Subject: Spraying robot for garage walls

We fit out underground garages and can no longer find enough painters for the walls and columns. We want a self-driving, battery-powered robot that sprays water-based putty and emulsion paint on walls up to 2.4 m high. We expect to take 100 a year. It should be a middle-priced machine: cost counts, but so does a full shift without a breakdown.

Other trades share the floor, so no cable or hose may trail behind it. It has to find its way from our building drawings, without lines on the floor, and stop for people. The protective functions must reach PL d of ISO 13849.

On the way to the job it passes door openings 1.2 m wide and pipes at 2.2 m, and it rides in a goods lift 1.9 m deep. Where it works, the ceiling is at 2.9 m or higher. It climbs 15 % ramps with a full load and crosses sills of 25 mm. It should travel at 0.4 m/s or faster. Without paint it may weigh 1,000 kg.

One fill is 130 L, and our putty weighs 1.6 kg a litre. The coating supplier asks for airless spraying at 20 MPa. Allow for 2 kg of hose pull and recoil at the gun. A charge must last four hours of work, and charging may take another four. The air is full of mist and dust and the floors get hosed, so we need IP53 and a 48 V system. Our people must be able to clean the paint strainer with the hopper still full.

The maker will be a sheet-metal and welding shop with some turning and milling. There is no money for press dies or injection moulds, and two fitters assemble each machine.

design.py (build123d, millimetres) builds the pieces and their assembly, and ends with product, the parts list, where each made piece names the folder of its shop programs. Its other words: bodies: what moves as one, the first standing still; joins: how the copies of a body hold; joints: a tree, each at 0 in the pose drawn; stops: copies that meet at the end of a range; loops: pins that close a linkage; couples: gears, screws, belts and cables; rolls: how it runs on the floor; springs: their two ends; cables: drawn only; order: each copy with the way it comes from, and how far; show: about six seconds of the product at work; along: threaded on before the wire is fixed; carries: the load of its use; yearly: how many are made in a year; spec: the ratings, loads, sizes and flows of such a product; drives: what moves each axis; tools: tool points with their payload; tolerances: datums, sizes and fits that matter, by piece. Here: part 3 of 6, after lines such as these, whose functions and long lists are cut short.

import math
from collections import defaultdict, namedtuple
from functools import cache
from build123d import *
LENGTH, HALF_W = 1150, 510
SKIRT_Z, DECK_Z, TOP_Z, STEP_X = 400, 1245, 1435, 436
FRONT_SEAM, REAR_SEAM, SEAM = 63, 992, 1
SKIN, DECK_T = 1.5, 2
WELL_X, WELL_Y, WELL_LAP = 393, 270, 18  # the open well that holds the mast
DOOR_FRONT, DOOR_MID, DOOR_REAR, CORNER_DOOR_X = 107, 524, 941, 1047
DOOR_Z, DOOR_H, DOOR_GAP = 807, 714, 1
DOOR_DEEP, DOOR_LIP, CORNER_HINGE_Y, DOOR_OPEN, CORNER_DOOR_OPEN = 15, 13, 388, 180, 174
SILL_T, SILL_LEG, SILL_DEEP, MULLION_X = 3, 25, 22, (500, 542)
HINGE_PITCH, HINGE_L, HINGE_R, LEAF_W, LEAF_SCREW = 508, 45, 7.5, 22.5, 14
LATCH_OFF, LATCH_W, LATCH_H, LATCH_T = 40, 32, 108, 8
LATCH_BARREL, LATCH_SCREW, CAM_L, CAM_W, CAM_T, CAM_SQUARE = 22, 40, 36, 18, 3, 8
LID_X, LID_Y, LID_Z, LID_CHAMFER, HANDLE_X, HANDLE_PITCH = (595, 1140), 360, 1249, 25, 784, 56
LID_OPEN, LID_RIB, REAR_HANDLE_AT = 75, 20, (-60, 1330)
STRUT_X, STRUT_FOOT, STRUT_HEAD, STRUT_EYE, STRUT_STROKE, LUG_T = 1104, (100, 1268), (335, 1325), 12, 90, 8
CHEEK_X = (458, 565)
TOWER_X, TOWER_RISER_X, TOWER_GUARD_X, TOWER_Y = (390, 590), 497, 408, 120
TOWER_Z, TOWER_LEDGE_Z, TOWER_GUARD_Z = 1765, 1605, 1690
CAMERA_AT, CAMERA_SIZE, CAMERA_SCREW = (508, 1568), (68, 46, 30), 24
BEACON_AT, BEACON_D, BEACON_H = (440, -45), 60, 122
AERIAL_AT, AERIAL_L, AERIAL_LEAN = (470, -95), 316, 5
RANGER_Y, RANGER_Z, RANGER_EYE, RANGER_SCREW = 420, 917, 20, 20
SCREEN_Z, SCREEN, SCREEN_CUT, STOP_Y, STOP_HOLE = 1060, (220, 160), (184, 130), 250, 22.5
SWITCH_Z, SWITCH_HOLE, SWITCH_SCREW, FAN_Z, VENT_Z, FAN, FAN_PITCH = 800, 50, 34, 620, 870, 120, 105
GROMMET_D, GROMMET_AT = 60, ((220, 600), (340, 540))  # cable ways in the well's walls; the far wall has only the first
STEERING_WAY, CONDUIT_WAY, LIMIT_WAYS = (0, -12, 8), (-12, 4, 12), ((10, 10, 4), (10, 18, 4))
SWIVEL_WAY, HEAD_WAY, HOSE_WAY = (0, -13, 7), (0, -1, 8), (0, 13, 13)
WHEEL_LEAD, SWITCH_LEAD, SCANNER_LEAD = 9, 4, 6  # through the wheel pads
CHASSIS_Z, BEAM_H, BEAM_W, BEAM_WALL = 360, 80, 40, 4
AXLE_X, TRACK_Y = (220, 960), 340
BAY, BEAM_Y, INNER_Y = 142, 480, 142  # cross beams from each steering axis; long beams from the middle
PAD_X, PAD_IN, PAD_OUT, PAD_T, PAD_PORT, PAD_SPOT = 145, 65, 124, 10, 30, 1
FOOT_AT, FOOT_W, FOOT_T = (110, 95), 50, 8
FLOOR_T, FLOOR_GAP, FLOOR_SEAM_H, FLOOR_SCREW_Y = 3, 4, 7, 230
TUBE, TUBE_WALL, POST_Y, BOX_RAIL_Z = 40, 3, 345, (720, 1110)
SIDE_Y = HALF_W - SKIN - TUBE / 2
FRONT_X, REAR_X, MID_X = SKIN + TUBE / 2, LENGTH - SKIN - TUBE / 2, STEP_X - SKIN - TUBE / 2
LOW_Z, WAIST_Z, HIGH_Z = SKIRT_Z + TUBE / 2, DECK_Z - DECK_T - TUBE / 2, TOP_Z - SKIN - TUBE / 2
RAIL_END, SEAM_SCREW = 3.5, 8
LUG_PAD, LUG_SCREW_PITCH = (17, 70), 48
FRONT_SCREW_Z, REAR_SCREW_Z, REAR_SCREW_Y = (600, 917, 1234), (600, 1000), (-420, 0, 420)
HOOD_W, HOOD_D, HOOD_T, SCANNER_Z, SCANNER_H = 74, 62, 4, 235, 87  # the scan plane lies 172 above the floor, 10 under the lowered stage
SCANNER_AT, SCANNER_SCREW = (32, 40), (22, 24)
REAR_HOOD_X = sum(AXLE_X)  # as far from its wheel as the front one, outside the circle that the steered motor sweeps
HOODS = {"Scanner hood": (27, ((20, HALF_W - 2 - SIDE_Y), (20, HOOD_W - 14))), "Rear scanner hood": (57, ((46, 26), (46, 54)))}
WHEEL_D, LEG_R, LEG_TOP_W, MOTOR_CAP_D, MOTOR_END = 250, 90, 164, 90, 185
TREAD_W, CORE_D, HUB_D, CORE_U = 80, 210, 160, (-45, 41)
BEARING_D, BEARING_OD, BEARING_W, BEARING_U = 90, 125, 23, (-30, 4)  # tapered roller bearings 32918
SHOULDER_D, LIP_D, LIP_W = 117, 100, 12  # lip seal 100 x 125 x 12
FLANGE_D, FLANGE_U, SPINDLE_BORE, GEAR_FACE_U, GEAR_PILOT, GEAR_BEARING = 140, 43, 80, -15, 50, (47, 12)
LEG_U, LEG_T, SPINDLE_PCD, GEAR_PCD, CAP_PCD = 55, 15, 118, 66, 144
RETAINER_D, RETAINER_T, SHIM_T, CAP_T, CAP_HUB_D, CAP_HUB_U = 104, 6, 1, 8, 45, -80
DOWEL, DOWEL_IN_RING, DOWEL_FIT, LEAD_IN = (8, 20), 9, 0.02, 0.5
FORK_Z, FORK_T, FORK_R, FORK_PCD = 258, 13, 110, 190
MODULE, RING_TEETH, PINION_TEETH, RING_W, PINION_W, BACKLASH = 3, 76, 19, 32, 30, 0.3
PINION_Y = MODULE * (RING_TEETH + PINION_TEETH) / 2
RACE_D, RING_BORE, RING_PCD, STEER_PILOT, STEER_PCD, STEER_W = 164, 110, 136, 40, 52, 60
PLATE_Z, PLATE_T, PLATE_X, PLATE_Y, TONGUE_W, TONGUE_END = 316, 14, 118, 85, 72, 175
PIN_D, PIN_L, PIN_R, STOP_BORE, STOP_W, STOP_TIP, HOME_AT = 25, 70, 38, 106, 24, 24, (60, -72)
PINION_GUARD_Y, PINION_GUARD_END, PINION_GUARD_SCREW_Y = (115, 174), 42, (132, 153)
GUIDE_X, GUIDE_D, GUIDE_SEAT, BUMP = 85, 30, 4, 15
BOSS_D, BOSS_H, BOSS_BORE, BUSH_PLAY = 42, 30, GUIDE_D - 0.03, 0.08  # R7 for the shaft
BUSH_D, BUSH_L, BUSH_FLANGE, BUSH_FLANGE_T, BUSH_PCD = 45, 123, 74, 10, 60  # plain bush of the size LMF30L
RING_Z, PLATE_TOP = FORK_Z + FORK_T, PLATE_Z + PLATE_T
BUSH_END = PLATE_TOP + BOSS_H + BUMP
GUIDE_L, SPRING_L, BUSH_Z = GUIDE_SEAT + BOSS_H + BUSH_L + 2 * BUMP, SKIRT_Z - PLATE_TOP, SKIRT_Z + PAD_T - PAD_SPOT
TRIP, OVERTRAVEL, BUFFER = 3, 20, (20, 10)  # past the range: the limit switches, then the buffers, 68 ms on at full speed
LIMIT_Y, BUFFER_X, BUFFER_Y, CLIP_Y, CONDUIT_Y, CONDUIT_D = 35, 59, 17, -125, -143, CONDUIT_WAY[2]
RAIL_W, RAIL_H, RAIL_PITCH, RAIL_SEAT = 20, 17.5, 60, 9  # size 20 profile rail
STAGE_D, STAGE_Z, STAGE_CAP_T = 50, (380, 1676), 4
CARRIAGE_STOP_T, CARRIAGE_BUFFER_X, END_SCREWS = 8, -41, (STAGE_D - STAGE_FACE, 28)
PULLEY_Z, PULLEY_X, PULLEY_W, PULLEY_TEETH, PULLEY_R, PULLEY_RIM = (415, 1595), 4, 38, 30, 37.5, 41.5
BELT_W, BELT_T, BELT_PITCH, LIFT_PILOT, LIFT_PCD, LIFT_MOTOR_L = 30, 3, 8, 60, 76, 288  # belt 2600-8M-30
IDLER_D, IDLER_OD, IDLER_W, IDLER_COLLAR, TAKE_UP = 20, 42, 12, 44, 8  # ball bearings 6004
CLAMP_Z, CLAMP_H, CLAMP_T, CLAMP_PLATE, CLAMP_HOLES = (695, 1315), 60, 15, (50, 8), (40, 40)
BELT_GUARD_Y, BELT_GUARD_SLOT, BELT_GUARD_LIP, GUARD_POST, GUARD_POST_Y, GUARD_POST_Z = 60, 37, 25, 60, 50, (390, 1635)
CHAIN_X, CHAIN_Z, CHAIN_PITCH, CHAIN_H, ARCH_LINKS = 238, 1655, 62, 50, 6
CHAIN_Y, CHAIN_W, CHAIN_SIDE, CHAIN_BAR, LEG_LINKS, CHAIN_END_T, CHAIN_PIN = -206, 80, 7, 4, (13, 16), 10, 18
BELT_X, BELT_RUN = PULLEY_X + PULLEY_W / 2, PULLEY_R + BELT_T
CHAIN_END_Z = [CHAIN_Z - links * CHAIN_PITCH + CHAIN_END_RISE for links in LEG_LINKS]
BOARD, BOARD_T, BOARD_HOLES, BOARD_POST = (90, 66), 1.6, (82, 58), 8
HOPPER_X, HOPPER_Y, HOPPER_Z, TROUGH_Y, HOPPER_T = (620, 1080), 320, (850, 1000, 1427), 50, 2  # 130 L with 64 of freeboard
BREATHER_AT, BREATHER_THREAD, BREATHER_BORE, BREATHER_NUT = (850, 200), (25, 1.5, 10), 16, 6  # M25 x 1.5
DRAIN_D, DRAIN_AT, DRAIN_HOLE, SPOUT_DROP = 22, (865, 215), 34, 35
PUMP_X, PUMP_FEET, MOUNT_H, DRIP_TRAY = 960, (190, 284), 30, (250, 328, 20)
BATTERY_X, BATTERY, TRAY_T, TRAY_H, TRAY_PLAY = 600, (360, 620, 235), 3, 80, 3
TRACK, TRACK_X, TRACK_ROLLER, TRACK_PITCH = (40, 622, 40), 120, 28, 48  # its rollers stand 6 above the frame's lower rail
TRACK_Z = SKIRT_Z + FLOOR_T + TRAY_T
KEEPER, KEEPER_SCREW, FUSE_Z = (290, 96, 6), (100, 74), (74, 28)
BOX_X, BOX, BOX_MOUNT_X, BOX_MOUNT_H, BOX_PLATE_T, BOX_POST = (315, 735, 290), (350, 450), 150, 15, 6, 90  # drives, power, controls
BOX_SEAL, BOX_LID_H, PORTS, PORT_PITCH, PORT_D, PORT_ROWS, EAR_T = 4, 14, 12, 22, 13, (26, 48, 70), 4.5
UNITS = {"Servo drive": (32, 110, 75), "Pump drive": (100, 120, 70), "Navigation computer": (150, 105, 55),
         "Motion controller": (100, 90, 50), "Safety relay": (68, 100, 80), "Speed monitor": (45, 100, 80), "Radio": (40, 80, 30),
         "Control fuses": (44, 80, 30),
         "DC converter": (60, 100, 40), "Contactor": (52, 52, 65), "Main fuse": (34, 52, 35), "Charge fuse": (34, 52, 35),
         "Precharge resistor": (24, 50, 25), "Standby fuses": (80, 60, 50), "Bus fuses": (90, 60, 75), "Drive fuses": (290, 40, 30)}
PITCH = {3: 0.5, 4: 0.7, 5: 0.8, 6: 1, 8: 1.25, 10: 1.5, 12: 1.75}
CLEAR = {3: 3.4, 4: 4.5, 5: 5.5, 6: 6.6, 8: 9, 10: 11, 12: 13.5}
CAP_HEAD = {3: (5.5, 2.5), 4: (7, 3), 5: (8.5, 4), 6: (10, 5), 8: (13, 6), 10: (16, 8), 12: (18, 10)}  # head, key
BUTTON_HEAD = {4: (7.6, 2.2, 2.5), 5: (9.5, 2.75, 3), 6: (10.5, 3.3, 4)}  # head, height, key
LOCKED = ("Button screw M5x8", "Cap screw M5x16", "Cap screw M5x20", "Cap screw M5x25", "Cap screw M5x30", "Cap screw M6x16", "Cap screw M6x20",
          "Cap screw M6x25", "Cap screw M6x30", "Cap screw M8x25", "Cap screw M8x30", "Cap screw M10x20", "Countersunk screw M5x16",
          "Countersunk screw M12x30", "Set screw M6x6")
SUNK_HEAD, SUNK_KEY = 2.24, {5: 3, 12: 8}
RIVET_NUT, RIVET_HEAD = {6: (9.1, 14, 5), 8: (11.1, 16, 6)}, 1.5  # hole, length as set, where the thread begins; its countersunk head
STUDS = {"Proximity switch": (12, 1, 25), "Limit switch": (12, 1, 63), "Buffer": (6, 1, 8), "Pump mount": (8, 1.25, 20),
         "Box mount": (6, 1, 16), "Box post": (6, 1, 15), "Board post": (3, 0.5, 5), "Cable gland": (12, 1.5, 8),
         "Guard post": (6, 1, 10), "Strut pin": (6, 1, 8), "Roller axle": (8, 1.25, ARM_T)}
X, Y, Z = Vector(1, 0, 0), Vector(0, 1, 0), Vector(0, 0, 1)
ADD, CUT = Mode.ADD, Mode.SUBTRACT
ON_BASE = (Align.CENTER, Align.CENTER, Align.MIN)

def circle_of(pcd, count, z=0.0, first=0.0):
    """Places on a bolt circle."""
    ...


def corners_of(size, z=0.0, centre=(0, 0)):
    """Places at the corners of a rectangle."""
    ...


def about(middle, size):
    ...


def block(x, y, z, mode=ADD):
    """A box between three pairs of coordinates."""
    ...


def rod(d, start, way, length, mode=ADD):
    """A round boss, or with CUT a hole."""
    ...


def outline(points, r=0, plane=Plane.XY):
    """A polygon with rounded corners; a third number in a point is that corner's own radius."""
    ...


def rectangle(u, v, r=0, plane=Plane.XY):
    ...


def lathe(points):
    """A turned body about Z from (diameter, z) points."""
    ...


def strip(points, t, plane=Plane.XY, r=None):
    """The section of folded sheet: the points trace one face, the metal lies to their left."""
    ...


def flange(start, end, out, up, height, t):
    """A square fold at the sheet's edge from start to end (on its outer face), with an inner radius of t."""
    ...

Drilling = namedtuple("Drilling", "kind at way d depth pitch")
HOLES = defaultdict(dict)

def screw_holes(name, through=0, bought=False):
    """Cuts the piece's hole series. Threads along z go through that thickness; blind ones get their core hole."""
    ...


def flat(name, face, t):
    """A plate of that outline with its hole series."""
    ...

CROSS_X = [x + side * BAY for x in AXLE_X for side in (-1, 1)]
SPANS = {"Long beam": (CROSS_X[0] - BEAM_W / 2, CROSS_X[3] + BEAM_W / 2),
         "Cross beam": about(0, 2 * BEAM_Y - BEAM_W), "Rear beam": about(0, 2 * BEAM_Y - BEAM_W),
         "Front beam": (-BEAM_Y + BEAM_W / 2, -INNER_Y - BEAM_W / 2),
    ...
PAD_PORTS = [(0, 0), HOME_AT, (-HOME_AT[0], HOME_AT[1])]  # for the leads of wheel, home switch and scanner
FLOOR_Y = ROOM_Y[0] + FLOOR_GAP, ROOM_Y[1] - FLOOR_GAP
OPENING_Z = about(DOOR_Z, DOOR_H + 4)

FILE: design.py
@cache
def make_rear_panel():
    x = REAR_SEAM + SEAM / 2
    back = Plane.YZ.offset(LENGTH)
    with BuildPart() as panel:
        section = [(x, -HALF_W), (LENGTH, -HALF_W), (LENGTH, HALF_W), (x, HALF_W)]
        extrude(strip(section, SKIN, Plane.XY.offset(SKIRT_Z)), amount=DECK_Z - DECK_T - SKIRT_Z)
        for side in (-1, 1):
            block((CORNER_DOOR_X - DOOR_GAP, LENGTH), (side * (CORNER_HINGE_Y - DOOR_GAP), side * HALF_W), OPENING_Z, CUT)
        with BuildSketch(back):
            with Locations((0, SCREEN_Z)):
                RectangleRounded(*SCREEN_CUT, 3)
            with Locations((-STOP_Y, SCREEN_Z), (STOP_Y, SCREEN_Z)):
                Circle(STOP_HOLE / 2)
            with Locations((-STOP_Y, SWITCH_Z), (STOP_Y, SWITCH_Z)):
                Circle(SWITCH_HOLE / 2)
            with Locations((0, FAN_Z), (0, VENT_Z)), GridLocations(0, 10, 1, 9):
                SlotOverall(FAN - 30, 5)
        extrude(amount=-SKIN, mode=CUT)
        screw_holes("Rear panel")
    return panel.part


@cache
def make_top_cover():
    """Lies round the well and folds down to the deck."""
    near = [(WELL_X, -WELL_Y), (0, -WELL_Y), (0, -HALF_W), (STEP_X - 2 * SKIN, -HALF_W, 0)]
    with BuildPart() as cover:
        extrude(outline(near + [(p[0], -p[1], *p[2:]) for p in near[::-1]], 3, Plane.XY.offset(TOP_Z - SKIN)), amount=SKIN)
        y = HALF_W - SKIN - 0.5
        flange((STEP_X - 2 * SKIN, -y, TOP_Z), (STEP_X - 2 * SKIN, y, TOP_Z), X, -Z, TOP_Z - DECK_Z + DECK_T, SKIN)
        screw_holes("Top cover")
    return cover.part


@cache
def make_deck():
    with BuildPart() as deck:
        with BuildSketch():
            add(outline([(STEP_X, -HALF_W, 0), (LENGTH, -HALF_W), (LENGTH, HALF_W), (STEP_X, HALF_W, 0)], 3))
            add(rectangle((HOPPER_X[0] - 3, HOPPER_X[1] + 3), about(0, 2 * HOPPER_Y + 6), 3), mode=CUT)
            add(rectangle((STEP_X + 20, TOWER_X[1] - 20), about(0, 2 * TOWER_Y - 10), 5), mode=CUT)
        extrude(amount=DECK_T)
        screw_holes("Deck")
    return deck.part


@cache
def make_tower_side():
    front, back = TOWER_X
    points = [(STEP_X, DECK_Z), (back, DECK_Z), (back, TOWER_Z, 3), (TOWER_RISER_X, TOWER_Z), (TOWER_RISER_X, TOWER_LEDGE_Z),
              (TOWER_GUARD_X, TOWER_LEDGE_Z), (TOWER_GUARD_X, TOWER_GUARD_Z, 3), (front, TOWER_GUARD_Z), (front, TOP_Z), (STEP_X, TOP_Z)]
    with BuildPart() as side:
        extrude(outline(points), amount=SKIN)
        rod(12, (*CAMERA_AT, 0), Z, SKIN, CUT)
        screw_holes("Tower side")
    return side.part


CEILING_X = (TOWER_RISER_X + TOWER_X[1]) / 2


@cache
def make_tower_back():
    with BuildPart() as back:
        section = [(TOWER_X[1], DECK_Z), (TOWER_X[1], TOWER_Z), (TOWER_RISER_X, TOWER_Z)]
        extrude(strip(section, SKIN, Plane.XZ), amount=TOWER_Y - SKIN, both=True)
        rod(RANGER_EYE, (CEILING_X, 0, TOWER_Z), -Z, SKIN, CUT)
        screw_holes("Tower back")
    return back.part


@cache
def make_tower_ledge():
    with BuildPart() as ledge:
        section = [(TOWER_RISER_X, TOWER_Z - SKIN), (TOWER_RISER_X, TOWER_LEDGE_Z), (TOWER_X[0] + SKIN, TOWER_LEDGE_Z)]
        extrude(strip(section, SKIN, Plane.XZ), amount=TOWER_Y - SKIN, both=True)
        for x, y in (BEACON_AT, AERIAL_AT):
            rod(8, (x, y, TOWER_LEDGE_Z), -Z, SKIN, CUT)
        screw_holes("Tower ledge")
    return ledge.part


@cache
def make_tower_front():
    return flat("Tower front", rectangle(about(0, 2 * (TOWER_Y - SKIN)), (TOP_Z, TOWER_GUARD_Z)), SKIN)


CHEEK = [(TOWER_X[1], TOP_Z), (CHEEK_X[1], TOP_Z), (CHEEK_X[0], DECK_Z + 1)]


@cache
def make_cheek_side():
    return flat("Cheek side", outline([CHEEK[0], (*CHEEK[1], 3), (CHEEK_X[0], DECK_Z), (TOWER_X[1], DECK_Z)]), SKIN)


@cache
def make_cheek_slope():
    with BuildPart() as slope:
        extrude(strip(CHEEK, SKIN, Plane.XZ), amount=(LID_Y - SKIN - TOWER_Y) / 2, both=True)
    return slope.part


def lid_section():
    front, back = LID_X
    return [(back, LID_Z), (back, TOP_Z - LID_CHAMFER), (back - LID_CHAMFER, TOP_Z), (front, TOP_Z), (front, LID_Z)]


@cache
def make_lid_top():
    with BuildPart() as top:
        extrude(strip(lid_section(), SKIN, Plane.XZ), amount=LID_Y - SKIN, both=True)
        rod(BREATHER_THREAD[0] + 0.5, (*BREATHER_AT, TOP_Z), -Z, SKIN, CUT)
        screw_holes("Lid top")
    return top.part


def lid_side(name):
    points = lid_section()
    return flat(name, outline([(*points[0], 0), *points[1:-1], (*points[-1], 0)], 2 * SKIN), SKIN)


@cache
def make_lid_handle_side():
    return lid_side("Lid handle side")


@cache
def make_lid_hinge_side():
    return lid_side("Lid hinge side")


@cache
def make_deck_lug():
    reach = STRUT_FOOT[1] - DECK_Z
    return flat("Deck lug", outline([(-14, -14), (14, -14), (20, reach, 0), (-20, reach, 0)], 8), LUG_T)


@cache
def make_lug_pad():
    """Ties the deck's lug to the frame."""
    return flat("Lug pad", rectangle(about(0, LUG_PAD[0]), about(0, LUG_PAD[1])), LUG_T)


@cache
def make_lid_lug():
    """A rib from wall to wall; its foot takes the strut's force down to the rear hinge."""
    top, foot = TOP_Z - SKIN - STRUT_HEAD[1], LID_Z - STRUT_HEAD[1]
    (near, far), low = about(-STRUT_HEAD[0], 2 * (LID_Y - SKIN)), top - LID_RIB
    points = [(far - LID_RIB, foot), (far, foot, 0), (far, top, 0), (near, top, 0), (near, low, 0), (-60, low)]
    return flat("Lid lug", outline(points, 8), LUG_T)


# ================================================================ bought fittings
STRUT_L = math.dist(STRUT_FOOT, STRUT_HEAD)


def strut_eye(x):
    rod(18, (x, 0, -STRUT_EYE / 2), Z, STRUT_EYE)
    rod(8.1, (x, 0, -STRUT_EYE / 2), Z, STRUT_EYE, CUT)


@cache
def make_strut_tube():
    with BuildPart() as tube:
        rod(8, (6, 0, 0), X, 22)
        rod(18, (26, 0, 0), X, 170)
        rod(8.1, (36, 0, 0), X, 160, CUT)
        strut_eye(0)
    return tube.part


@cache
def make_strut_rod():
    with BuildPart() as piston:
        rod(8, (60, 0, 0), X, STRUT_L - 66)
        strut_eye(STRUT_L)
    return piston.part


def hinge_leaf(name, fixed):
    """It turns about z and lies on y = HINGE_R."""
    third = HINGE_L / 3
    with BuildPart() as leaf:
        extrude(rectangle((0.5, LEAF_W), about(0, HINGE_L), 2, Plane.XZ), amount=-HINGE_R)
        rod(2 * HINGE_R, (0, 0, -HINGE_L / 2), Z, HINGE_L)
        if fixed:
            rod(2 * HINGE_R + 0.4, (0, 0, -third / 2), Z, third, CUT)
            rod(5, (0, 0, -third / 2), Z, third)
        else:
            for way in (Z, -Z):
                rod(2 * HINGE_R + 0.4, way * (third / 2 - 0.1), way, third + 0.1, CUT)
            rod(5.1, (0, 0, -third), Z, 2 * third, CUT)
        screw_holes(name, bought=True)
    return leaf.part


@cache
def make_hinge_fixed_leaf():
    return hinge_leaf("Hinge fixed leaf", fixed=True)


@cache
def make_hinge_moving_leaf():
    return hinge_leaf("Hinge moving leaf", fixed=False)


@cache
def make_latch_housing():
    with BuildPart() as housing:
        with BuildSketch():
            SlotOverall(LATCH_H, LATCH_W, rotation=90)
        extrude(amount=LATCH_T)
        rod(LATCH_BARREL, (0, 0, 0), -Z, SILL_DEEP - 4)
        rod(14.1, (0, 0, LATCH_T), -Z, 40, CUT)
        screw_holes("Latch housing", bought=True)
    return housing.part


@cache
def make_latch_handle():
    with BuildPart() as handle:
        with BuildSketch(Plane.XY.offset(LATCH_T + 0.1)):
            with Locations((0, -16)):
                SlotOverall(62, 20, rotation=90)
        extrude(amount=HINGE_R * 2 - LATCH_T - 0.1)
        rod(14, (0, 0, LATCH_T + 0.1), -Z, LATCH_T + 0.1 + SILL_DEEP)
        block(about(0, CAM_SQUARE), about(0, CAM_SQUARE), (-SILL_DEEP - CAM_T + 0.3, -SILL_DEEP))
        screw_holes("Latch handle", bought=True)
    return handle.part


@cache
def make_latch_cam():
    with BuildPart() as cam:
        with BuildSketch():
            add(outline([(-CAM_L, -CAM_W / 2, 1), (CAM_W / 2, -CAM_W / 2), (CAM_W / 2, CAM_W / 2), (-CAM_L, CAM_W / 2, 1)], 6))
            Rectangle(CAM_SQUARE + 0.1, CAM_SQUARE + 0.1, mode=CUT)
        extrude(amount=CAM_T)
        for side in (-1, 1):  # ramps, which draw the door onto its seal
            ramp = [(side * (CAM_W / 2 - 7), CAM_T), (side * CAM_W / 2, 0.6), (side * CAM_W / 2, CAM_T)]
            extrude(outline(ramp, plane=Plane.YZ.offset(-CAM_W / 2)), amount=-CAM_L, mode=CUT)
        # Its square nose has a ramp too, so the jamb's edge meets no face steeper than 19 degrees
        extrude(outline([(9 - CAM_L, CAM_T), (-CAM_L, 0.6), (-CAM_L, CAM_T)], plane=Plane.XZ), amount=CAM_W, both=True, mode=CUT)
    return cam.part


@cache
def make_lid_handle():
    with BuildPart() as handle:
        extrude(rectangle(about(0, HANDLE_PITCH + 14), (-14, 16), 4), amount=26)
        block(about(0, HANDLE_PITCH - 14), (-14, 11), (0, 21), CUT)
        screw_holes("Lid handle", bought=True)
    return handle.part


@cache
def make_camera():
    width, height, depth = CAMERA_SIZE
    with BuildPart() as camera:
        extrude(rectangle(about(0, width), about(0, height), 4), amount=depth)
        for x in (-20, 0, 20):
            rod(13, (x, 0, depth), -Z, 2, CUT)
        screw_holes("Camera", bought=True)
    return camera.part


@cache
def make_beacon():
    with BuildPart() as beacon:
        lathe([(0, 0), (BEACON_D, 0), (BEACON_D, 24), (BEACON_D - 8, 28), (0, 28)])
        screw_holes("Beacon", bought=True)
    return beacon.part


@cache
def make_beacon_lens():
    with BuildPart() as lens:
        lathe([(0, 28), (BEACON_D - 10, 28), (BEACON_D - 10, 62), (0, 62)])
    return lens.part


@cache
def make_beacon_sounder():
    with BuildPart() as sounder:
        lathe([(0, 62), (BEACON_D - 6, 62), (BEACON_D - 6, 90), (30, 100), (26, BEACON_H), (0, BEACON_H)])
    return sounder.part


@cache
def make_aerial():
    with BuildPart() as aerial:
        extrude(rectangle(about(0, 16), about(0, 34), 7), amount=10)
        rod(14, (0, 0, 10), Z, 24)
        with Locations(Pos(0, 0, 30) * Rot(0, AERIAL_LEAN, 0)):
            Cone(6, 3, AERIAL_L - 30, align=ON_BASE)
        screw_holes("Aerial", bought=True)
    return aerial.part


@cache
def make_range_sensor():
    """It looks out along +z through a hole in the sheet that it hangs behind."""
    with BuildPart() as sensor:
        extrude(rectangle(about(0, 28), about(0, 2 * RANGER_SCREW + 14), 3), amount=-34)
        rod(RANGER_EYE - 1, (0, 0, 0), Z, SKIN + 1)
        screw_holes("Range sensor", bought=True)
    return sensor.part


@cache
def make_touch_screen():
    with BuildPart() as screen:
        extrude(rectangle(about(0, SCREEN[0]), about(0, SCREEN[1]), 6), amount=10)
        block(about(0, 156), about(0, 90), (9, 10), CUT)
        extrude(rectangle(about(0, SCREEN_CUT[0] - 2), about(0, SCREEN_CUT[1] - 2), 3), amount=-32)
        screw_holes("Touch screen", bought=True)
    return screen.part


@cache
def make_stop_button():
    with BuildPart() as button:
        lathe([(0, -14), (22, -14), (22, 0), (30, 0), (30, 9), (18, 9), (18, 18), (40, 18), (40, 25), (28, 31), (0, 32)])
    return button.part


@cache
def make_stop_contacts():
    with BuildPart() as contacts:
        rod(32, (0, 0, -SKIN), -Z, 16)
        block(about(0, 30), about(0, 38), (-46, -16))
        rod(22, (0, 0, -SKIN), -Z, 14, CUT)
    return contacts.part


def panel_unit(depth):
    extrude(rectangle(about(0, 66), about(0, 2 * SWITCH_SCREW + 16), 8), amount=9)
    rod(SWITCH_HOLE - 1, (0, 0, 0), -Z, depth)


@cache
def make_isolator():
    with BuildPart() as isolator:
        panel_unit(48)
        rod(46, (0, 0, 9), Z, 8)
        block(about(0, 12), about(0, 50), (17, 32))
        screw_holes("Isolator", bought=True)
    return isolator.part


@cache
def make_charge_socket():
    with BuildPart() as socket:
        panel_unit(44)
        rod(52, (0, 0, 9), Z, 14)
        block(about(0, 20), (22, 34), (9, 23))
        screw_holes("Charge socket", bought=True)
    return socket.part


@cache
def make_fan():
    with BuildPart() as fan:
        extrude(rectangle(about(0, FAN), about(0, FAN), 6), amount=25)
        rod(FAN - 6, (0, 0, 0), Z, 25, CUT)
        rod(44, (0, 0, 2), Z, 23)
        with Locations((0, 0, 14)), PolarLocations(39, 7):
            Box(39, 16, 1.5, rotation=(35, 0, 0))
        for d in range(58, FAN - 10, 14):  # the finger guard
            lathe([(d - 3, 23), (d, 23), (d, 25), (d - 3, 25)])
        block(about(0, FAN - 2), about(0, 3), (23, 25))
        screw_holes("Fan", bought=True)
    return fan.part


@cache
def make_outlet_filter():
    """Lets the fan's air out. Its mat is left off"""
    with BuildPart() as frame:
        extrude(rectangle(about(0, FAN), about(0, FAN), 6), amount=15)
        with GridLocations(0, 24, 1, 4):
            Box(FAN - 26, 21, 15, align=ON_BASE, mode=CUT)
        screw_holes("Outlet filter", bought=True)
    return frame.part


def grommet(hole, t, *ways):
    """It closes on each of its leads, which are laid in through a slit. The slits are left off"""
    with BuildPart() as part:
        lathe([(0, -2), (hole + 2, -2), (hole + 2, 0), (hole, 0), (hole, t), (hole + 8, t), (hole + 8, t + 2), (0, t + 2)])
        for x, y, d in ways:
            rod(d, (x, y, -2), Z, t + 4, CUT)
    return part.part


@cache
def make_grommet():
    return grommet(GROMMET_D, SKIN, STEERING_WAY)


@cache
def make_lift_grommet():
    return grommet(GROMMET_D, SKIN, STEERING_WAY, CONDUIT_WAY, *LIMIT_WAYS)


@cache
def make_chain_grommet():
    return grommet(GROMMET_D, SKIN, SWIVEL_WAY, HEAD_WAY, HOSE_WAY)


@cache
def make_pad_grommet():
    return grommet(PAD_PORT, PAD_T, (0, 0, WHEEL_LEAD))


@cache
def make_switch_grommet():
    return grommet(PAD_PORT, PAD_T, (0, 0, SWITCH_LEAD))


@cache
def make_scanner_grommet():
    return grommet(PAD_PORT, PAD_T, (0, 0, SCANNER_LEAD))


@cache
def make_blind_grommet():
    return grommet(PAD_PORT, PAD_T)


@cache
def make_floor_grommet():
    return grommet(DRAIN_HOLE, FLOOR_T, (0, 0, DRAIN_D))


@cache
def make_conduit_clip():
    loop = (CONDUIT_Y - CLIP_Y, -8, CONDUIT_D / 2 + 2)
    with BuildPart() as clip:
        block((loop[0], 8), (-8, 8), (0, 2))
        rod(CONDUIT_D + 4, loop, Y, 16)
        rod(CONDUIT_D, loop, Y, 16, CUT)
        screw_holes("Conduit clip", bought=True)
    return clip.part


def rivet_nut(d):
    """The bulge that setting raises behind the wall is left off"""
    hole, length, plain = RIVET_NUT[d]
    with BuildPart() as nut:
        lathe([(d + 0.6, 0), (hole + 2 * RIVET_HEAD, 0), (hole, -RIVET_HEAD), (hole, 0.5 - length), (hole - 1, -length), (d, -length),
               (d, -plain), (d + 0.6, -plain)])
    return nut.part


@cache
def make_rivet_nut_m6():
    return rivet_nut(6)


@cache
def make_rivet_nut_m8():
    return rivet_nut(8)


def hexagon(across, z, height, mode=ADD):
    corners = circle_of(across / math.cos(math.pi / 6), 6, z)
    extrude(Face(Wire.make_polygon(corners)), amount=height, dir=Z, mode=mode)

def stud(name):
    d, _, length = STUDS[name]
    rod(d, (0, 0, 0), -Z, length)


def switch_body(name):
    with BuildPart() as switch:
        stud(name)
        hexagon(17, 0, 4)
        rod(11, (0, 0, 4), Z, 14)
    return switch.part


def rubber_mount(name, d, height):
    with BuildPart() as mount:
        stud(name)
        rod(d, (0, 0, 0), Z, height)
        screw_holes(name, bought=True)
    return mount.part


def spacer_post(name, across, height):
    with BuildPart() as post:
        stud(name)
        hexagon(across, 0, height)
        screw_holes(name, bought=True)
    return post.part


@cache
def make_proximity_switch():
    return switch_body("Proximity switch")


@cache
def make_limit_switch():
    return switch_body("Limit switch")


@cache
def make_buffer():
    return rubber_mount("Buffer", *BUFFER)


@cache
def make_pump_mount():
    return rubber_mount("Pump mount", 30, MOUNT_H)


@cache
def make_box_mount():
    return rubber_mount("Box mount", 25, BOX_MOUNT_H)


@cache
def make_box_post():
    return spacer_post("Box post", 10, BOX_POST)


@cache
def make_guard_post():
    return spacer_post("Guard post", 10, GUARD_POST)


@cache
def make_board_post():
    return spacer_post("Board post", 5.5, BOARD_POST)


@cache
def make_cable_gland():
    with BuildPart() as gland:
        stud("Cable gland")
        hexagon(15, 0, 3.5)
        lathe([(0, 3.5), (12, 3.5), (12, 5.5), (16.7, 5.5), (16.7, 16), (12, 22), (0, 22)])
        rod(6, (0, 0, -8), Z, 30, CUT)
    return gland.part


@cache
def make_strut_pin():
    with BuildPart() as pin:
        stud("Strut pin")
        lathe([(0, 0), (8, 0), (8, STRUT_EYE + 0.4), (13, STRUT_EYE + 0.4), (13, STRUT_EYE + 6), (0, STRUT_EYE + 6)])
        hexagon(4, STRUT_EYE + 3, 3, CUT)
    return pin.part


@cache
def make_cap_screw(d, length):
    head, key = CAP_HEAD[d]
    with BuildPart() as screw:
        lathe([(0, -length), (0.8 * d, -length), (d, 0.1 * d - length), (d, 0), (head, 0), (head, 0.9 * d), (head - 0.2 * d, d), (0, d)])
        hexagon(key, 0.45 * d, d, CUT)
    return screw.part


@cache
def make_button_screw(d, length):
    head, height, key = BUTTON_HEAD[d]
    with BuildPart() as screw:
        lathe([(0, -length), (0.8 * d, -length), (d, 0.1 * d - length), (d, 0), (head, 0), (head, 0.15 * height), (0.8 * head, 0.7 * height),
               (0.5 * head, height), (0, height)])
        hexagon(key, 0.35 * height, height, CUT)
    return screw.part


@cache
def make_set_screw(d, length):
    with BuildPart() as screw:
        lathe([(0, -length), (0.8 * d, -length), (d, 0.1 * d - length), (d, 0), (0, 0)])
        hexagon(d / 2, -0.4 * d, d, CUT)
    return screw.part


@cache
def make_countersunk_screw(d, length):
    with BuildPart() as screw:
        lathe([(0, -length), (0.8 * d, -length), (d, 0.1 * d - length), (d, -(SUNK_HEAD - 1) * d / 2), (SUNK_HEAD * d, 0), (0, 0)])
        hexagon(SUNK_KEY[d], -0.4 * d, d, CUT)
    return screw.part


# ================================================================ layout: every copy, its body, its screws and its step
PLACES, BODIES, WHERE, BODY_OF = defaultdict(list), defaultdict(list, frame=[]), {}, {}
WELDMENT = {}  # the steps that build each tube's weldment
ORDER, JOINS, JOINTS, COUPLES, DRIVES, SPRINGS, STOPS, LOOPS, WHEELS = ([] for _ in range(9))
HOME = Location()


def frame_at(origin, z_dir, x_dir):
    return Plane(origin, x_dir=x_dir, z_dir=z_dir).location


def facing(x, y=0, z=0):
    """A plate across the robot, its thickness toward the rear."""
    return frame_at((x, y, z), X, Y)


def sheet_at(side, y, t=SKIN):
    """A plate along the robot whose outer face is y from the middle."""
    return Plane.XZ.offset(y - t if side < 0 else -y).location


def point_of(frame, point=(0, 0, 0)):
    return (frame * Pos(point)).position


def way_of(frame, way):
    return point_of(frame, way) - frame.position


def listed(vector):
    return [round(v, 4) + 0 for v in Vector(vector)]


def place(name, at=HOME, body="frame"):
    PLACES[name].append(at)
    copy = f"{name}-{len(PLACES[name])}"
    WHERE[copy], BODY_OF[copy] = at, body
    BODIES[body].append(copy)
    return copy


def put(steps, copies, way=None, travel=60, frame=HOME, **how):
    """One step of the assembly; way is the side that the copies come from."""
    step = {"put": [copies] if isinstance(copies, str) else copies, **how}
    if way is not None:
        step.update({"from": listed(way_of(frame, way)), "travel": travel})
    steps.append(step)
    return copies


def fit(steps, name, at=HOME, way=None, travel=60, body="frame", frame=HOME, **how):
    return put(steps, place(name, frame * at, body), way, travel, frame, **how)


def group(name, steps):
    """What is built aside first."""
    ORDER.append({"group": name, "steps": steps})
    return "@" + name


def join(kind, copy, *others):
    JOINS.extend([copy, other, kind] for other in others)


def joint(name, kind, on, moves, at, axis, frame=HOME, **more):
    JOINTS.append({"name": name, "type": kind, "on": on, "moves": moves, "at": listed(point_of(frame, at)),
                   "axis": listed(way_of(frame, axis)), **more})


def thread_of(kind):
    if kind in STUDS:
        return STUDS[kind]
    d, length = map(int, kind.rpartition("M")[2].split("x"))
    return d, PITCH[d], length


def note_hole(copy, kind, at, d, depth, pitch=0, start=0, sense=1):
    """Adds a hole to the piece's series; it runs along -z of the place "at"."""
    local = WHERE[copy].inverse() * at
    hole = Drilling(kind, point_of(local, (0, 0, -start)), way_of(local, Z * -sense), d, depth, pitch)
    HOLES[copy.rpartition("-")[0]][kind, *(round(v, 2) + 0 for v in (*hole.at, *hole.way))] = hole


def screws(steps, kind, spots, way, grip, through, into, frame=HOME, deep=None, access=None, travel=0, then=None):
    """Screws whose heads bear at the spots: clearance for grip in the copies "through", a thread in the copy "into".
    A frame tube's wall is too thin for a thread: it gets rivet nuts."""
    d, pitch, length = thread_of(kind)
    copies, nuts = [], []
    for spot in spots:
        at = frame * Plane(spot, z_dir=-way).location
        copies.append(place(kind + ", thread lock" * (kind in LOCKED), at, BODY_OF[into]))
        cuts = [(into, "thread", grip, 1, d, deep or length - grip + 1.5 * pitch)]
        if into in WELDMENT:
            hole, reach, plain = RIVET_NUT[d]
            nuts.append(place(f"Rivet nut M{d}", at * Pos(0, 0, -grip)))
            join("crimp", nuts[-1], into)
            cuts = [(into, "clearance", grip, 1, hole, plain), (into, "countersink", grip, 1, hole + 2 * RIVET_HEAD, RIVET_HEAD),
                    (nuts[-1], "thread", grip + plain, 1, d, reach - plain)]
        for copy in through:
            cuts.append((copy, "clearance", 0, 1, CLEAR[d], grip))
            if kind.startswith("Countersunk"):
                cuts.append((copy, "countersink", 0, 1, SUNK_HEAD * d, (SUNK_HEAD * d - CLEAR[d]) / 2))
        if access:
            cuts.append((through[0], "access", 0, -1, *access))
        for copy, what, start, sense, size, depth in cuts:
            note_hole(copy, what, at, size, depth, pitch, start, sense)
    if nuts:
        put(WELDMENT[into], nuts, -way, 20, frame)
    if then:  # they leave their holes, and then what surrounds them
        return put(steps, copies, path=[listed(way_of(frame, way * -(travel or length + 8))), listed(then)])
    return put(steps, copies, -way, travel or length + (access[1] if access else 0) + 2, frame)


def dowels(steps, spots, way, plate, t, ring_, frame=HOME, deep=DOWEL_IN_RING + 1):
    """Pressed into the plate's face at the spots; the ring's reamed holes slip over them."""
    d, length = DOWEL
    for spot in spots:
        at = frame * Plane(spot, z_dir=-way).location
        note_hole(plate, "dowel", at, d - DOWEL_FIT, t)
        note_hole(ring_, "dowel", at, d + DOWEL_FIT, deep, sense=-1)
        join("press", fit(steps, "Dowel", at * Pos(0, 0, DOWEL_IN_RING - length), way_of(frame, -way), length, BODY_OF[plate]), plate)


def fit_unit(steps, name, at, plate):
    copy = fit(steps, name, HOME, Z, 20, frame=at)
    screws(steps, "Cap screw M4x10", [(0, v, EAR_T) for v in about(0, UNITS[name][1] + 13)], -Z, EAR_T, [copy], plate, at)
    return copy


def tube(steps, name, axis, a, b, side=-1, way=Z, turned=True):
    """A tube along x, y or z at the two other coordinates; the far one is the near one turned over."""
    middle, over = sum(SPANS[name]) / 2, 180 * (side > 0 and turned)
    at = {"x": Pos(middle, a, b) * Rot(over, 0, 0), "y": Pos(a, -side * middle, b) * Rot(over, 0, 0) * Rot(0, 0, 90),
          "z": Pos(a, b, middle) * Rot(0, 0, over) * Rot(0, -90, 0)}[axis]
    copy = fit(steps, name, at, way if steps else None, 100)
    WELDMENT[copy] = steps
    return copy


SIDES = (-1, 1)
MODULES = {f"{end} {'near' if side < 0 else 'far'}": Pos(x, side * TRACK_Y) * Rot(0, 0, 90 + 90 * side)
           for end, x in zip(("front", "rear"), AXLE_X) for side in SIDES}
SCANNER_MODULES = ("front near", "rear far")
FEET = [(side * FOOT_AT[0], -FOOT_AT[1]) for side in SIDES]


def build_chassis():
    """MAG-welded ladder of 80 x 40 tube."""
    steps, part = [], {}
    for side in SIDES:
        part["long", side] = tube(steps, "Long beam", "x", side * BEAM_Y, CHASSIS_Z, side)
        if side < 0:
            cross = [tube(steps, name, "y", x, CHASSIS_Z) for name, x in zip(("Cross beam", "Cross beam", "Rear beam"), CROSS_X[1:])]
    part["cross"] = cross
    for side in SIDES:
        join("weld", part["long", side], *cross)
        for k, name in enumerate(("Mast beam", "Battery beam", "Pump beam")):
            part[name, side] = tube(steps, name, "x", side * INNER_Y, CHASSIS_Z, side, turned=False)
            join("weld", part[name, side], *cross[max(k - 1, 0):k + 1])
        part["front", side] = tube(steps, "Front beam", "y", CROSS_X[0], CHASSIS_Z, side)
        join("weld", part["front", side], part["long", side], part["Mast beam", side])
        part["mast pad", side] = fit(steps, "Mast pad", Pos(0, side * INNER_Y, SKIRT_Z), Z)
        join("weld", part["mast pad", side], part["Mast beam", side], cross[0])
        join("weld", fit(steps, "Floor strip", Pos(0, side * sum(FLOOR_Y) / 2, SKIRT_Z), Z), part["front", side])
    for name, at in MODULES.items():
        part[name] = fit(steps, "Wheel pad", at * Pos(0, 0, SKIRT_Z), Z)
        side = -1 if "near" in name else 1
        join("weld", part[name], *((part["front", side], cross[0]) if "front" in name else cross[1:]))
    put(ORDER, group("chassis", steps))
    return part


def build_wheel(steps, name, axle, leg):
    fork, wheel = f"{name} fork", f"{name} wheel"
    spindle = fit(steps, "Spindle", HOME, -Z, 20, fork, axle)
    screws(steps, "Cap screw M8x25", circle_of(SPINDLE_PCD, 6, LEG_U + LEG_T), -Z, LEG_T, [leg], spindle, axle)
    bench = []
    core = fit(bench, "Wheel core", HOME, None, 0, wheel, axle)
    tread = fit(bench, "Tread", HOME, None, 0, wheel, axle, in_place="poured")  # pressed and cured on the core
    join("overmould", tread, core)
    for into, seat, way in ((bench, Pos(0, 0, BEARING_U[1] + BEARING_W) * Rot(180, 0, 0), Z), (steps, Pos(0, 0, BEARING_U[0]), -Z)):
        rings = put(into, [place("Bearing cone", axle * seat, fork), place("Bearing cup", axle * seat, wheel)], way, 45, axle)
        join("press", rings[1], core)
        if into is bench:
            join("press", fit(bench, "Lip seal", Pos(0, 0, CORE_U[1] - LIP_W), Z, 20, wheel, axle), core)
            put(steps, group(wheel, bench), -Z, 170, axle)
    motor = put(steps, [place("Wheel gearmotor", axle, fork), place("Wheel brake", axle, fork), place("Wheel shaft", axle, wheel)], Z, 160, axle)
    face = BEARING_U[0] - RETAINER_T
    shim = fit(steps, "Bearing shim", Pos(0, 0, BEARING_U[0]), -Z, 55, fork, axle)
    retainer = fit(steps, "Retainer", Pos(0, 0, face), -Z, 55, fork, axle)
    screws(steps, "Cap screw M6x30", circle_of(GEAR_PCD, 4, face, 45), Z, GEAR_FACE_U - face, [retainer, shim, spindle], motor[0], axle)
    cap = fit(steps, "Drive cap", HOME, -Z, 45, wheel, axle)
    screws(steps, "Cap screw M6x20", circle_of(CAP_PCD, 6, CORE_U[0] - CAP_T), Z, CAP_T, [cap], core, axle)
    join("press", fit(steps, "Hub cover", Pos(0, 0, CAP_HUB_U), -Z, 10, wheel, axle), cap)
    joint(wheel, "hinge", fork, wheel, axle.position, Y)
    # 1.27 N m x 60 x 0.92; the drive holds the peak to what the gear bears
    DRIVES.append({"joint": wheel, "by": [motor[0], motor[2]], "rated": 70, "peak": 160, "speed": 230, "brake": True})
    WHEELS.append([wheel, tread])


def build_module(name, at, pad):
    """Sprung, steered and driven wheel."""
    sprung, fork, pinion, steps = f"{name} suspension", f"{name} fork", f"{name} pinion", []
    shafts, guides, bench = [], (-GUIDE_X, GUIDE_X), []
    plate = fit(bench, "Suspension plate", Pos(0, 0, PLATE_Z), None, 0, sprung, at)
    bosses = [fit(bench, "Shaft boss", Pos(x, 0, PLATE_TOP), Z, 20, sprung, at) for x in guides]
    join("weld", plate, *bosses)
    put(steps, group(f"{name} plate", bench))
    for x, boss in zip(guides, bosses):
        shafts.append(fit(steps, "Guide shaft", Pos(x, 0, PLATE_TOP - GUIDE_SEAT), Z, GUIDE_SEAT + BOSS_H + 5, sprung, at))
        join("press", shafts[-1], boss)
        screws(steps, "Countersunk screw M12x30", [(x, 0, PLATE_Z)], Z, PLATE_T - GUIDE_SEAT, [plate], shafts[-1], at)
    race, gear = place("Slewing race", at * Pos(0, 0, RING_Z), sprung), place("Slewing gear", at * Pos(0, 0, RING_Z), fork)
    dowels(steps, circle_of(RING_PCD, 2, PLATE_Z, 60), Z, plate, PLATE_T, race, at)
    put(steps, [race, gear], -Z)
    screws(steps, "Cap screw M8x30", circle_of(RING_PCD, 6, PLATE_TOP, 30), -Z, PLATE_T, [plate], race, at)
    seat = at * Pos(0, PINION_Y, PLATE_TOP) * Rot(0, 0, 90)
    motor = put(steps, [place("Steering gearmotor", seat, sprung), place("Steering shaft", seat, pinion)], Z, 65)
    screws(steps, "Cap screw M5x25", circle_of(STEER_PCD, 4, -PLATE_T, 45), Z, PLATE_T, [plate], motor[0], seat)
    low = RING_Z + RING_W - PINION_W - PLATE_TOP
    teeth = fit(steps, "Pinion", Pos(0, 0, low), -Z, 35, pinion, seat)
    washer = fit(steps, "Pinion washer", Pos(0, 0, low - 3), -Z, 10, pinion, seat)
    screws(steps, "Cap screw M5x16", [(0, 0, low - 3)], Z, 4, [washer], motor[1], seat)
    screws(steps, "Proximity switch", [(*HOME_AT, PLATE_TOP)], -Z, 0, [], plate, at)

    axle, bench = at * Pos(0, 0, WHEEL_D / 2) * Rot(90, 0, 0), []
    top = fit(bench, "Fork top", Pos(0, 0, FORK_Z), None, 0, fork, at)
    leg = fit(bench, "Fork leg", Pos(0, 0, LEG_U), -Y, 30, fork, axle)
    join("weld", top, leg)
    join("weld", fit(bench, "Stop pin", Pos(0, PIN_R, FORK_Z), Z, 20, fork, at), top)
    dowels(bench, circle_of(FORK_PCD, 2, RING_Z), -Z, top, FORK_T, gear, at)
    put(steps, group(fork, bench), -Z, 80)
    screws(steps, "Cap screw M8x25", circle_of(FORK_PCD, 8, FORK_Z, 22.5), Z, FORK_T, [top], gear, at)
    build_wheel(steps, name, axle, leg)
    guard = fit(steps, "Pinion guard", Pos(0, 0, FORK_Z), Y, 70, sprung, at)
    for side, y in zip(SIDES, PINION_GUARD_SCREW_Y):
        screws(steps, "Button screw M5x10", [(side * (TONGUE_W / 2 + SKIN), y, PLATE_Z + PLATE_T / 2)], X * -side, SKIN, [guard], plate, at)
    coils = put(steps, [place("Suspension spring", at * Pos(x, 0, PLATE_TOP), sprung) for x in guides], Z, GUIDE_L)

    kinds = "Pad grommet", "Switch grommet", "Scanner grommet" if name in SCANNER_MODULES else "Blind grommet"
    for grommet_ in put(ORDER, [place(kind, at * Pos(*spot, SKIRT_Z)) for kind, spot in zip(kinds, PAD_PORTS)], Z, 20):
        join("snap", grommet_, pad)
    bushes = put(ORDER, [place("Guide bush", at * Pos(x, 0, BUSH_Z)) for x in guides], Z, 80)
    for wiper, bush in zip(put(ORDER, [place("Shaft wiper", at * Pos(x, 0, BUSH_END)) for x in guides], -Z, 10), bushes):
        join("press", wiper, bush)
    put(ORDER, group(f"{name} module", steps), -Z, 230)
    for bush in bushes:
        screws(ORDER, "Cap screw M6x16", circle_of(BUSH_PCD, 4, BUSH_FLANGE_T, 45), -Z, BUSH_FLANGE_T, [bush], pad, WHERE[bush])
    for shaft, coil, x in zip(shafts, coils, guides):
        stop = fit(ORDER, "Stop washer", Pos(0, 0, GUIDE_L), Z, 10, sprung, WHERE[shaft])
        screws(ORDER, "Cap screw M10x20", [(0, 0, 4)], -Z, 4, [stop], shaft, WHERE[stop])
        SPRINGS.append({"copy": coil, "from": [sprung, listed(point_of(at, (x, 0, PLATE_TOP)))], "to": ["frame", listed(point_of(at, (x, 0, SKIRT_Z)))]})
    joint(sprung, "slide", "frame", sprung, (GUIDE_X, 0, SKIRT_Z), Z, at, range=[-BUMP, BUMP])
    STOPS.extend([{"joint": sprung, "at": -BUMP, "between": [stop, bushes[1]]}, {"joint": sprung, "at": BUMP, "between": [bosses[1], bushes[1]]}])
    joint(f"{name} steering", "hinge", sprung, fork, (0, 0, RING_Z + RING_W), Z, at, range=[-135, 135])
    joint(pinion, "hinge", sprung, pinion, (0, 0, 0), Z, seat)
    COUPLES.append({"follows": pinion, "drive": f"{name} steering", "ratio": -RING_TEETH / PINION_TEETH, "between": [teeth, gear]})
    # 0.64 N m x 30 x 4 x 0.88; the drive holds the peak to what the gear bears
    DRIVES.append({"joint": f"{name} steering", "by": motor, "rated": 65, "peak": 160, "speed": 90, "brake": False})


def build_floor(chassis):
    """Floor, trays, the battery's roller tracks, pump and drain."""
    steps, bench, top = ORDER, [], SKIRT_Z + FLOOR_T
    floor = fit(steps, "Floor", Pos(0, 0, SKIRT_Z), Z, 150)
    screws(steps, "Button screw M6x16", [(CROSS_X[2], side * FLOOR_SCREW_Y, top) for side in SIDES], -Z, FLOOR_T, [floor], chassis["cross"][1])
    join("snap", fit(steps, "Floor grommet", Pos(*DRAIN_AT, SKIRT_Z), Z, 20), floor)
    for name in ("rear near", "rear far"):
        join("glue", fit(steps, "Motor collar", MODULES[name] * Pos(0, PINION_Y, top), Z, 130), floor)
    drip = fit(bench, "Drip tray", Pos(PUMP_X, 0, top))
    for side in SIDES:
        join("weld", fit(bench, "Drip tray end", frame_at((PUMP_X, side * (DRIP_TRAY[1] / 2 - SKIN), top), Y * side, X * -side), Y * side), drip)
    put(steps, group("drip tray", bench), Z, 150)
    tray = fit(steps, "Battery tray", Pos(BATTERY_X, 0, top), Z)
    tracks = put(steps, [place("Roller track", Pos(x, 0, TRACK_Z)) for x in about(BATTERY_X, 2 * TRACK_X)], Z, 100)
    mounts = []
    for side in SIDES:
        for track in tracks:
            screws(steps, "Cap screw M8x25", [(0, side * INNER_Y, 3)], -Z, 3 + TRAY_T + FLOOR_T, [track, tray, floor], chassis["Battery beam", side],
                   WHERE[track], travel=TRACK[2] + 15)
        spots = [(x, side * PUMP_FEET[1] / 2, top + SKIN) for x in about(PUMP_X, PUMP_FEET[0])]
        mounts += screws(steps, "Pump mount", spots, -Z, SKIN + FLOOR_T, [drip, floor], chassis["Pump beam", side])
    keeper = fit_keeper(tracks, -1)
    for name, z in zip(("Main fuse", "Charge fuse"), FUSE_Z):
        fit_unit(steps, name, WHERE[keeper] * Pos(0, z, KEEPER[2]) * Rot(0, 0, -90), keeper)
    pump = fit(steps, "Paint pump", PUMP_AT, Z)
    for mount in mounts:
        screws(steps, "Cap screw M8x20", [WHERE[mount].position + Z * (MOUNT_H + 10)], -Z, 10, [pump], mount)
    spout = fit(steps, "Drain spout", Pos(CROSS_X[3], 0, CHASSIS_Z - BEAM_H / 2), -Z, 20)
    screws(steps, "Button screw M6x16", [(0, y, -3) for y in about(0, 56)], Z, 3, [spout], chassis["cross"][2], WHERE[spout])
    return tracks


def fit_keeper(tracks, side):
    over = Vector(0, side * 30, 120)  # past the frame's lower rail
    keeper = place("Battery keeper", frame_at((BATTERY_X, side * TRACK[1] / 2, TRACK_Z), Y * side, X * -side))
    put(ORDER, keeper, path=[[0, side * 40, 0], listed(over), [0, side * 200, 0]])
    for track in tracks:
        screws(ORDER, "Cap screw M8x20", [(0, side * (TRACK[1] / 2 + KEEPER[2]), 18)], Y * -side, KEEPER[2], [keeper], track, WHERE[track], then=over)
    return keeper


def fit_battery(tracks):
    """With the far side's panel off, it rolls level between a lift trolley and its tracks; 45 N push it."""
    battery = fit(ORDER, "Battery", Pos(BATTERY_X, (TRACK[1] - BATTERY[1]) / 2, TRACK_Z + TRACK[2]), Y, 850)
    keeper = fit_keeper(tracks, 1)
    spots = [(x, KEEPER_SCREW[1], KEEPER[2]) for x in about(0, 2 * KEEPER_SCREW[0])]
    screws(ORDER, "Cap screw M8x20", spots, -Z, KEEPER[2], [keeper], battery, WHERE[keeper])


def build_frame(chassis):
    """MAG-welded cage of 40 mm tube, bolted to the wheel pads."""
    steps, part, feet = [], {}, []
    for side in SIDES:
        part["low", side] = tube(steps, "Lower rail", "x", side * SIDE_Y, LOW_Z, side)
        if side < 0:
            part["rear low"] = tube(steps, "Rear rail", "y", REAR_X, LOW_Z)
    for name, at in MODULES.items():
        for spot in FEET:
            feet.append((fit(steps, "Frame foot", at * Pos(*spot, SKIRT_Z + PAD_T), Z), chassis[name]))
            join("weld", feet[-1][0], part["low", -1 if "near" in name else 1])
    for side in SIDES:
        y, inner = side * SIDE_Y, side * POST_Y
        for key, name, axis, a, b, meets in (
                ("low stub", "Front stub", "y", FRONT_X, LOW_Z, ["low"]), ("front", "Front post", "z", FRONT_SEAM, y, ["low"]),
                ("door", "Door post", "z", REAR_SEAM, y, ["low"]), ("inner", "Inner post", "z", FRONT_X, inner, ["low stub"]),
                ("rear", "Rear post", "z", REAR_X, inner, []), ("box", "Box rail", "x", inner, BOX_RAIL_Z[0], ["inner", "rear"]),
                ("hopper", "Hopper rail", "x", inner, BOX_RAIL_Z[1], ["inner", "rear"]), ("waist", "Waist rail", "x", y, WAIST_Z, ["front", "door"]),
                ("step", "Step post", "z", MID_X, y, ["waist"]), ("top", "Top rail", "x", y, HIGH_Z, ["front", "step"]),
                ("top stub", "Front stub", "y", FRONT_X, HIGH_Z, ["top", "inner"])):
            part[key, side] = tube(steps, name, axis, a, b, side, turned=key not in ("box", "hopper"))
            join("weld", part[key, side], *(part[other, side] for other in meets))
        join("weld", part["rear low"], part["low", side], part["rear", side])
        part["jamb", side] = fit(steps, "Door jamb", sheet_at(side, HALF_W - SILL_DEEP + SILL_T, SILL_T), Y * side)
        join("weld", part["jamb", side], part["door", side])
    for key, name, x, z, meets in (("rear high", "Rear rail", REAR_X, WAIST_Z, ["waist", "rear"]), ("brace", "Brace rail", MID_X, WAIST_Z, ["waist"]),
                                   ("step", "Step rail", MID_X, HIGH_Z, ["top"])):
        part[key] = tube(steps, name, "y", x, z)
        join("weld", part[key], *(part[other, side] for other in meets for side in SIDES))
    put(ORDER, group("upper frame", steps), Z, 350)
    for foot, pad in feet:
        screws(ORDER, "Cap screw M10x20", [(0, 0, FOOT_T)], -Z, FOOT_T, [foot], pad, WHERE[foot])
    for name, x, side, cross in zip(HOODS, (0, REAR_HOOD_X), SIDES, (part["low stub", -1], part["rear low"])):
        at = Pos(x, side * (HALF_W - 2)) * Rot(0, 0, 90 + 90 * side)
        hood = fit(ORDER, name, at * Pos(0, 0, SCANNER_Z), -Z)
        for spot, into in zip(HOODS[name][1], (part["low", side], cross)):
            screws(ORDER, "Button screw M6x16", [(*spot, SKIRT_Z - HOOD_T)], Z, HOOD_T, [hood], into, at)
        scanner = fit(ORDER, "Scanner", WHERE[hood] * Pos(*SCANNER_AT), -Z, 20)
        screws(ORDER, "Cap screw M4x50", [(SCANNER_SCREW[0], k * SCANNER_SCREW[1], -45) for k in SIDES], Z, 45, [scanner], hood, WHERE[scanner])
    return part


def panel_screws(panel, into, spots, way, t=SKIN):
    screws(ORDER, "Button screw M6x16", spots, way, t, [panel], into)


def fit_stop_button(steps, at):
    fit(steps, "Stop button", HOME, Z, 20, frame=at)
    fit(steps, "Stop contacts", HOME, -Z, 20, frame=at)


def build_front(frame):
    """Front panels and bulkhead, spot-welded into one shell."""
    steps = []
    bulkhead = fit(steps, "Bulkhead")
    panels = {side: fit(steps, name, HOME, Y * side) for side, name in zip(SIDES, ("Near front panel", "Far front panel"))}
    join("weld", bulkhead, *panels.values())
    put(ORDER, group("front shell", steps), Z, 1060)
    end = fit(ORDER, "Chain end", Pos(WELL_X - CHAIN_END_T - CHAIN_H / 2, CHAIN_Y, CHAIN_END_Z[1]) * Rot(0, 0, 180), -X)
    screws(ORDER, "Button screw M6x10", [(WELL_X + SKIN, y, CHAIN_END_Z[1]) for y in about(CHAIN_Y, 44)], -X, SKIN, [bulkhead], end)
    for side, panel in panels.items():
        panel_screws(panel, frame["inner", side], [(0, side * POST_Y, z) for z in FRONT_SCREW_Z], X)
        panel_screws(panel, frame["front", side], [(FRONT_SEAM - SEAM_SCREW, side * HALF_W, z) for z in FRONT_SCREW_Z], Y * -side)
        ranger = fit(ORDER, "Range sensor", frame_at((SKIN, side * RANGER_Y, RANGER_Z), -X, Y), X, 20)
        screws(ORDER, "Button screw M4x10", [(0, v, SKIN) for v in about(0, 2 * RANGER_SCREW)], -Z, SKIN, [panel], ranger, WHERE[ranger])
        for name, (x, z) in zip(("Lift grommet", "Chain grommet") if side < 0 else ("Grommet",), GROMMET_AT):
            join("snap", fit(ORDER, name, frame_at((x, side * WELL_Y, z), Y * side, X * -side), Y * side, 10), panel)
    join("glue", fit(ORDER, "Floor seam", Pos(0, 0, SKIRT_Z), in_place="poured"), "Floor-1")
    fit_stop_button(ORDER, frame_at((0, RANGER_Y, SCREEN_Z), -X, Y))
    panel_screws(bulkhead, frame["step"], [(WELL_X, side * 200, HIGH_Z) for side in SIDES], X)
    return bulkhead


def fit_rail(steps, name, x, y, span, into, body, deep):
    copy = fit(steps, name, Pos(x, y, span[0]) * Rot(0, 0, 180), -X, 30, body)
    gaps = (span[1] - 2 * RAIL_W) // RAIL_PITCH
    spots = [(x - RAIL_SEAT, y, span[0] + span[1] / 2 + (k - gaps / 2) * RAIL_PITCH) for k in range(gaps + 1)]
    bolts = screws(steps, "Cap screw M5x16", spots, X, RAIL_SEAT, [copy], into, deep=deep, access=(9.5, RAIL_H - RAIL_SEAT))
    join("glue", fit(steps, f"{name} cover", WHERE[copy], -X, 10, body), copy)
    return bolts


def fit_stage_end(steps, name, upright, z, t, way, screw):
    """A plate on an end of a stage upright, screwed into its two thick walls."""
    y = WHERE[upright].position.Y
    plate = fit(steps, name, Pos(0, y, min(z, z + way.Z * t)), way, 20, "stage")
    screws(steps, screw, corners_of(END_SCREWS, z + way.Z * t, (STAGE_D / 2, y)), -way, t, [plate], upright)
    return plate


def build_belt():
    """The belt on its pulleys, with the clamp for the mast on one run and that for the carriage on the other."""
    steps, bench, (low, high) = [], [], (facing(PULLEY_X, 0, z) for z in PULLEY_Z)
    idler = fit(bench, "Idler pulley", low, None, 0, "idler")
    for z, way in ((PULLEY_W - IDLER_W, X), (0, -X)):
        rings = put(bench, [place("Idler inner ring", low * Pos(0, 0, z), "stage"), place("Idler outer ring", low * Pos(0, 0, z), "idler")], way, 15)
        join("press", rings[1], idler)
        if z:
            fit(bench, "Idler spacer", low * Pos(0, 0, IDLER_W), -X, 30, "stage")
    pulley = fit(steps, "Drive pulley", high, None, 0, "pulley")
    put(steps, group("idler", bench), -X, 45)
    belt = fit(steps, "Lift belt", facing(BELT_X, 0, sum(PULLEY_Z) / 2), None, 0, "stage", in_place="wound")  # endless, laid over both pulleys
    clamps = []
    for name, side, z, body in (("Mast clamp", -1, CLAMP_Z[1], "frame"), ("Carriage clamp", 1, CLAMP_Z[0], "carriage")):
        at = frame_at((BELT_X, side * BELT_RUN, z), Y * side, X * -side)
        clamps.append(fit(steps, name, at, Y * side, 20, body))
        plate = fit(steps, "Clamp plate", at, -X, 70, body)
        screws(steps, "Cap screw M5x20", corners_of(CLAMP_HOLES, -BELT_T - CLAMP_PLATE[1]), Z, BELT_T + CLAMP_PLATE[1], [plate], clamps[-1], at)
    feed = PULLEY_TEETH * BELT_PITCH / 360
    COUPLES.extend([{"follows": "pulley", "drive": "lift", "ratio": 1 / feed, "between": [pulley, clamps[0]], "belt": belt},
                    {"follows": "idler", "drive": "pulley", "between": [idler, pulley], "belt": belt},
                    {"follows": "carriage", "drive": "pulley", "ratio": feed, "between": [clamps[1], pulley], "belt": belt}])
    return group("belt", steps), clamps
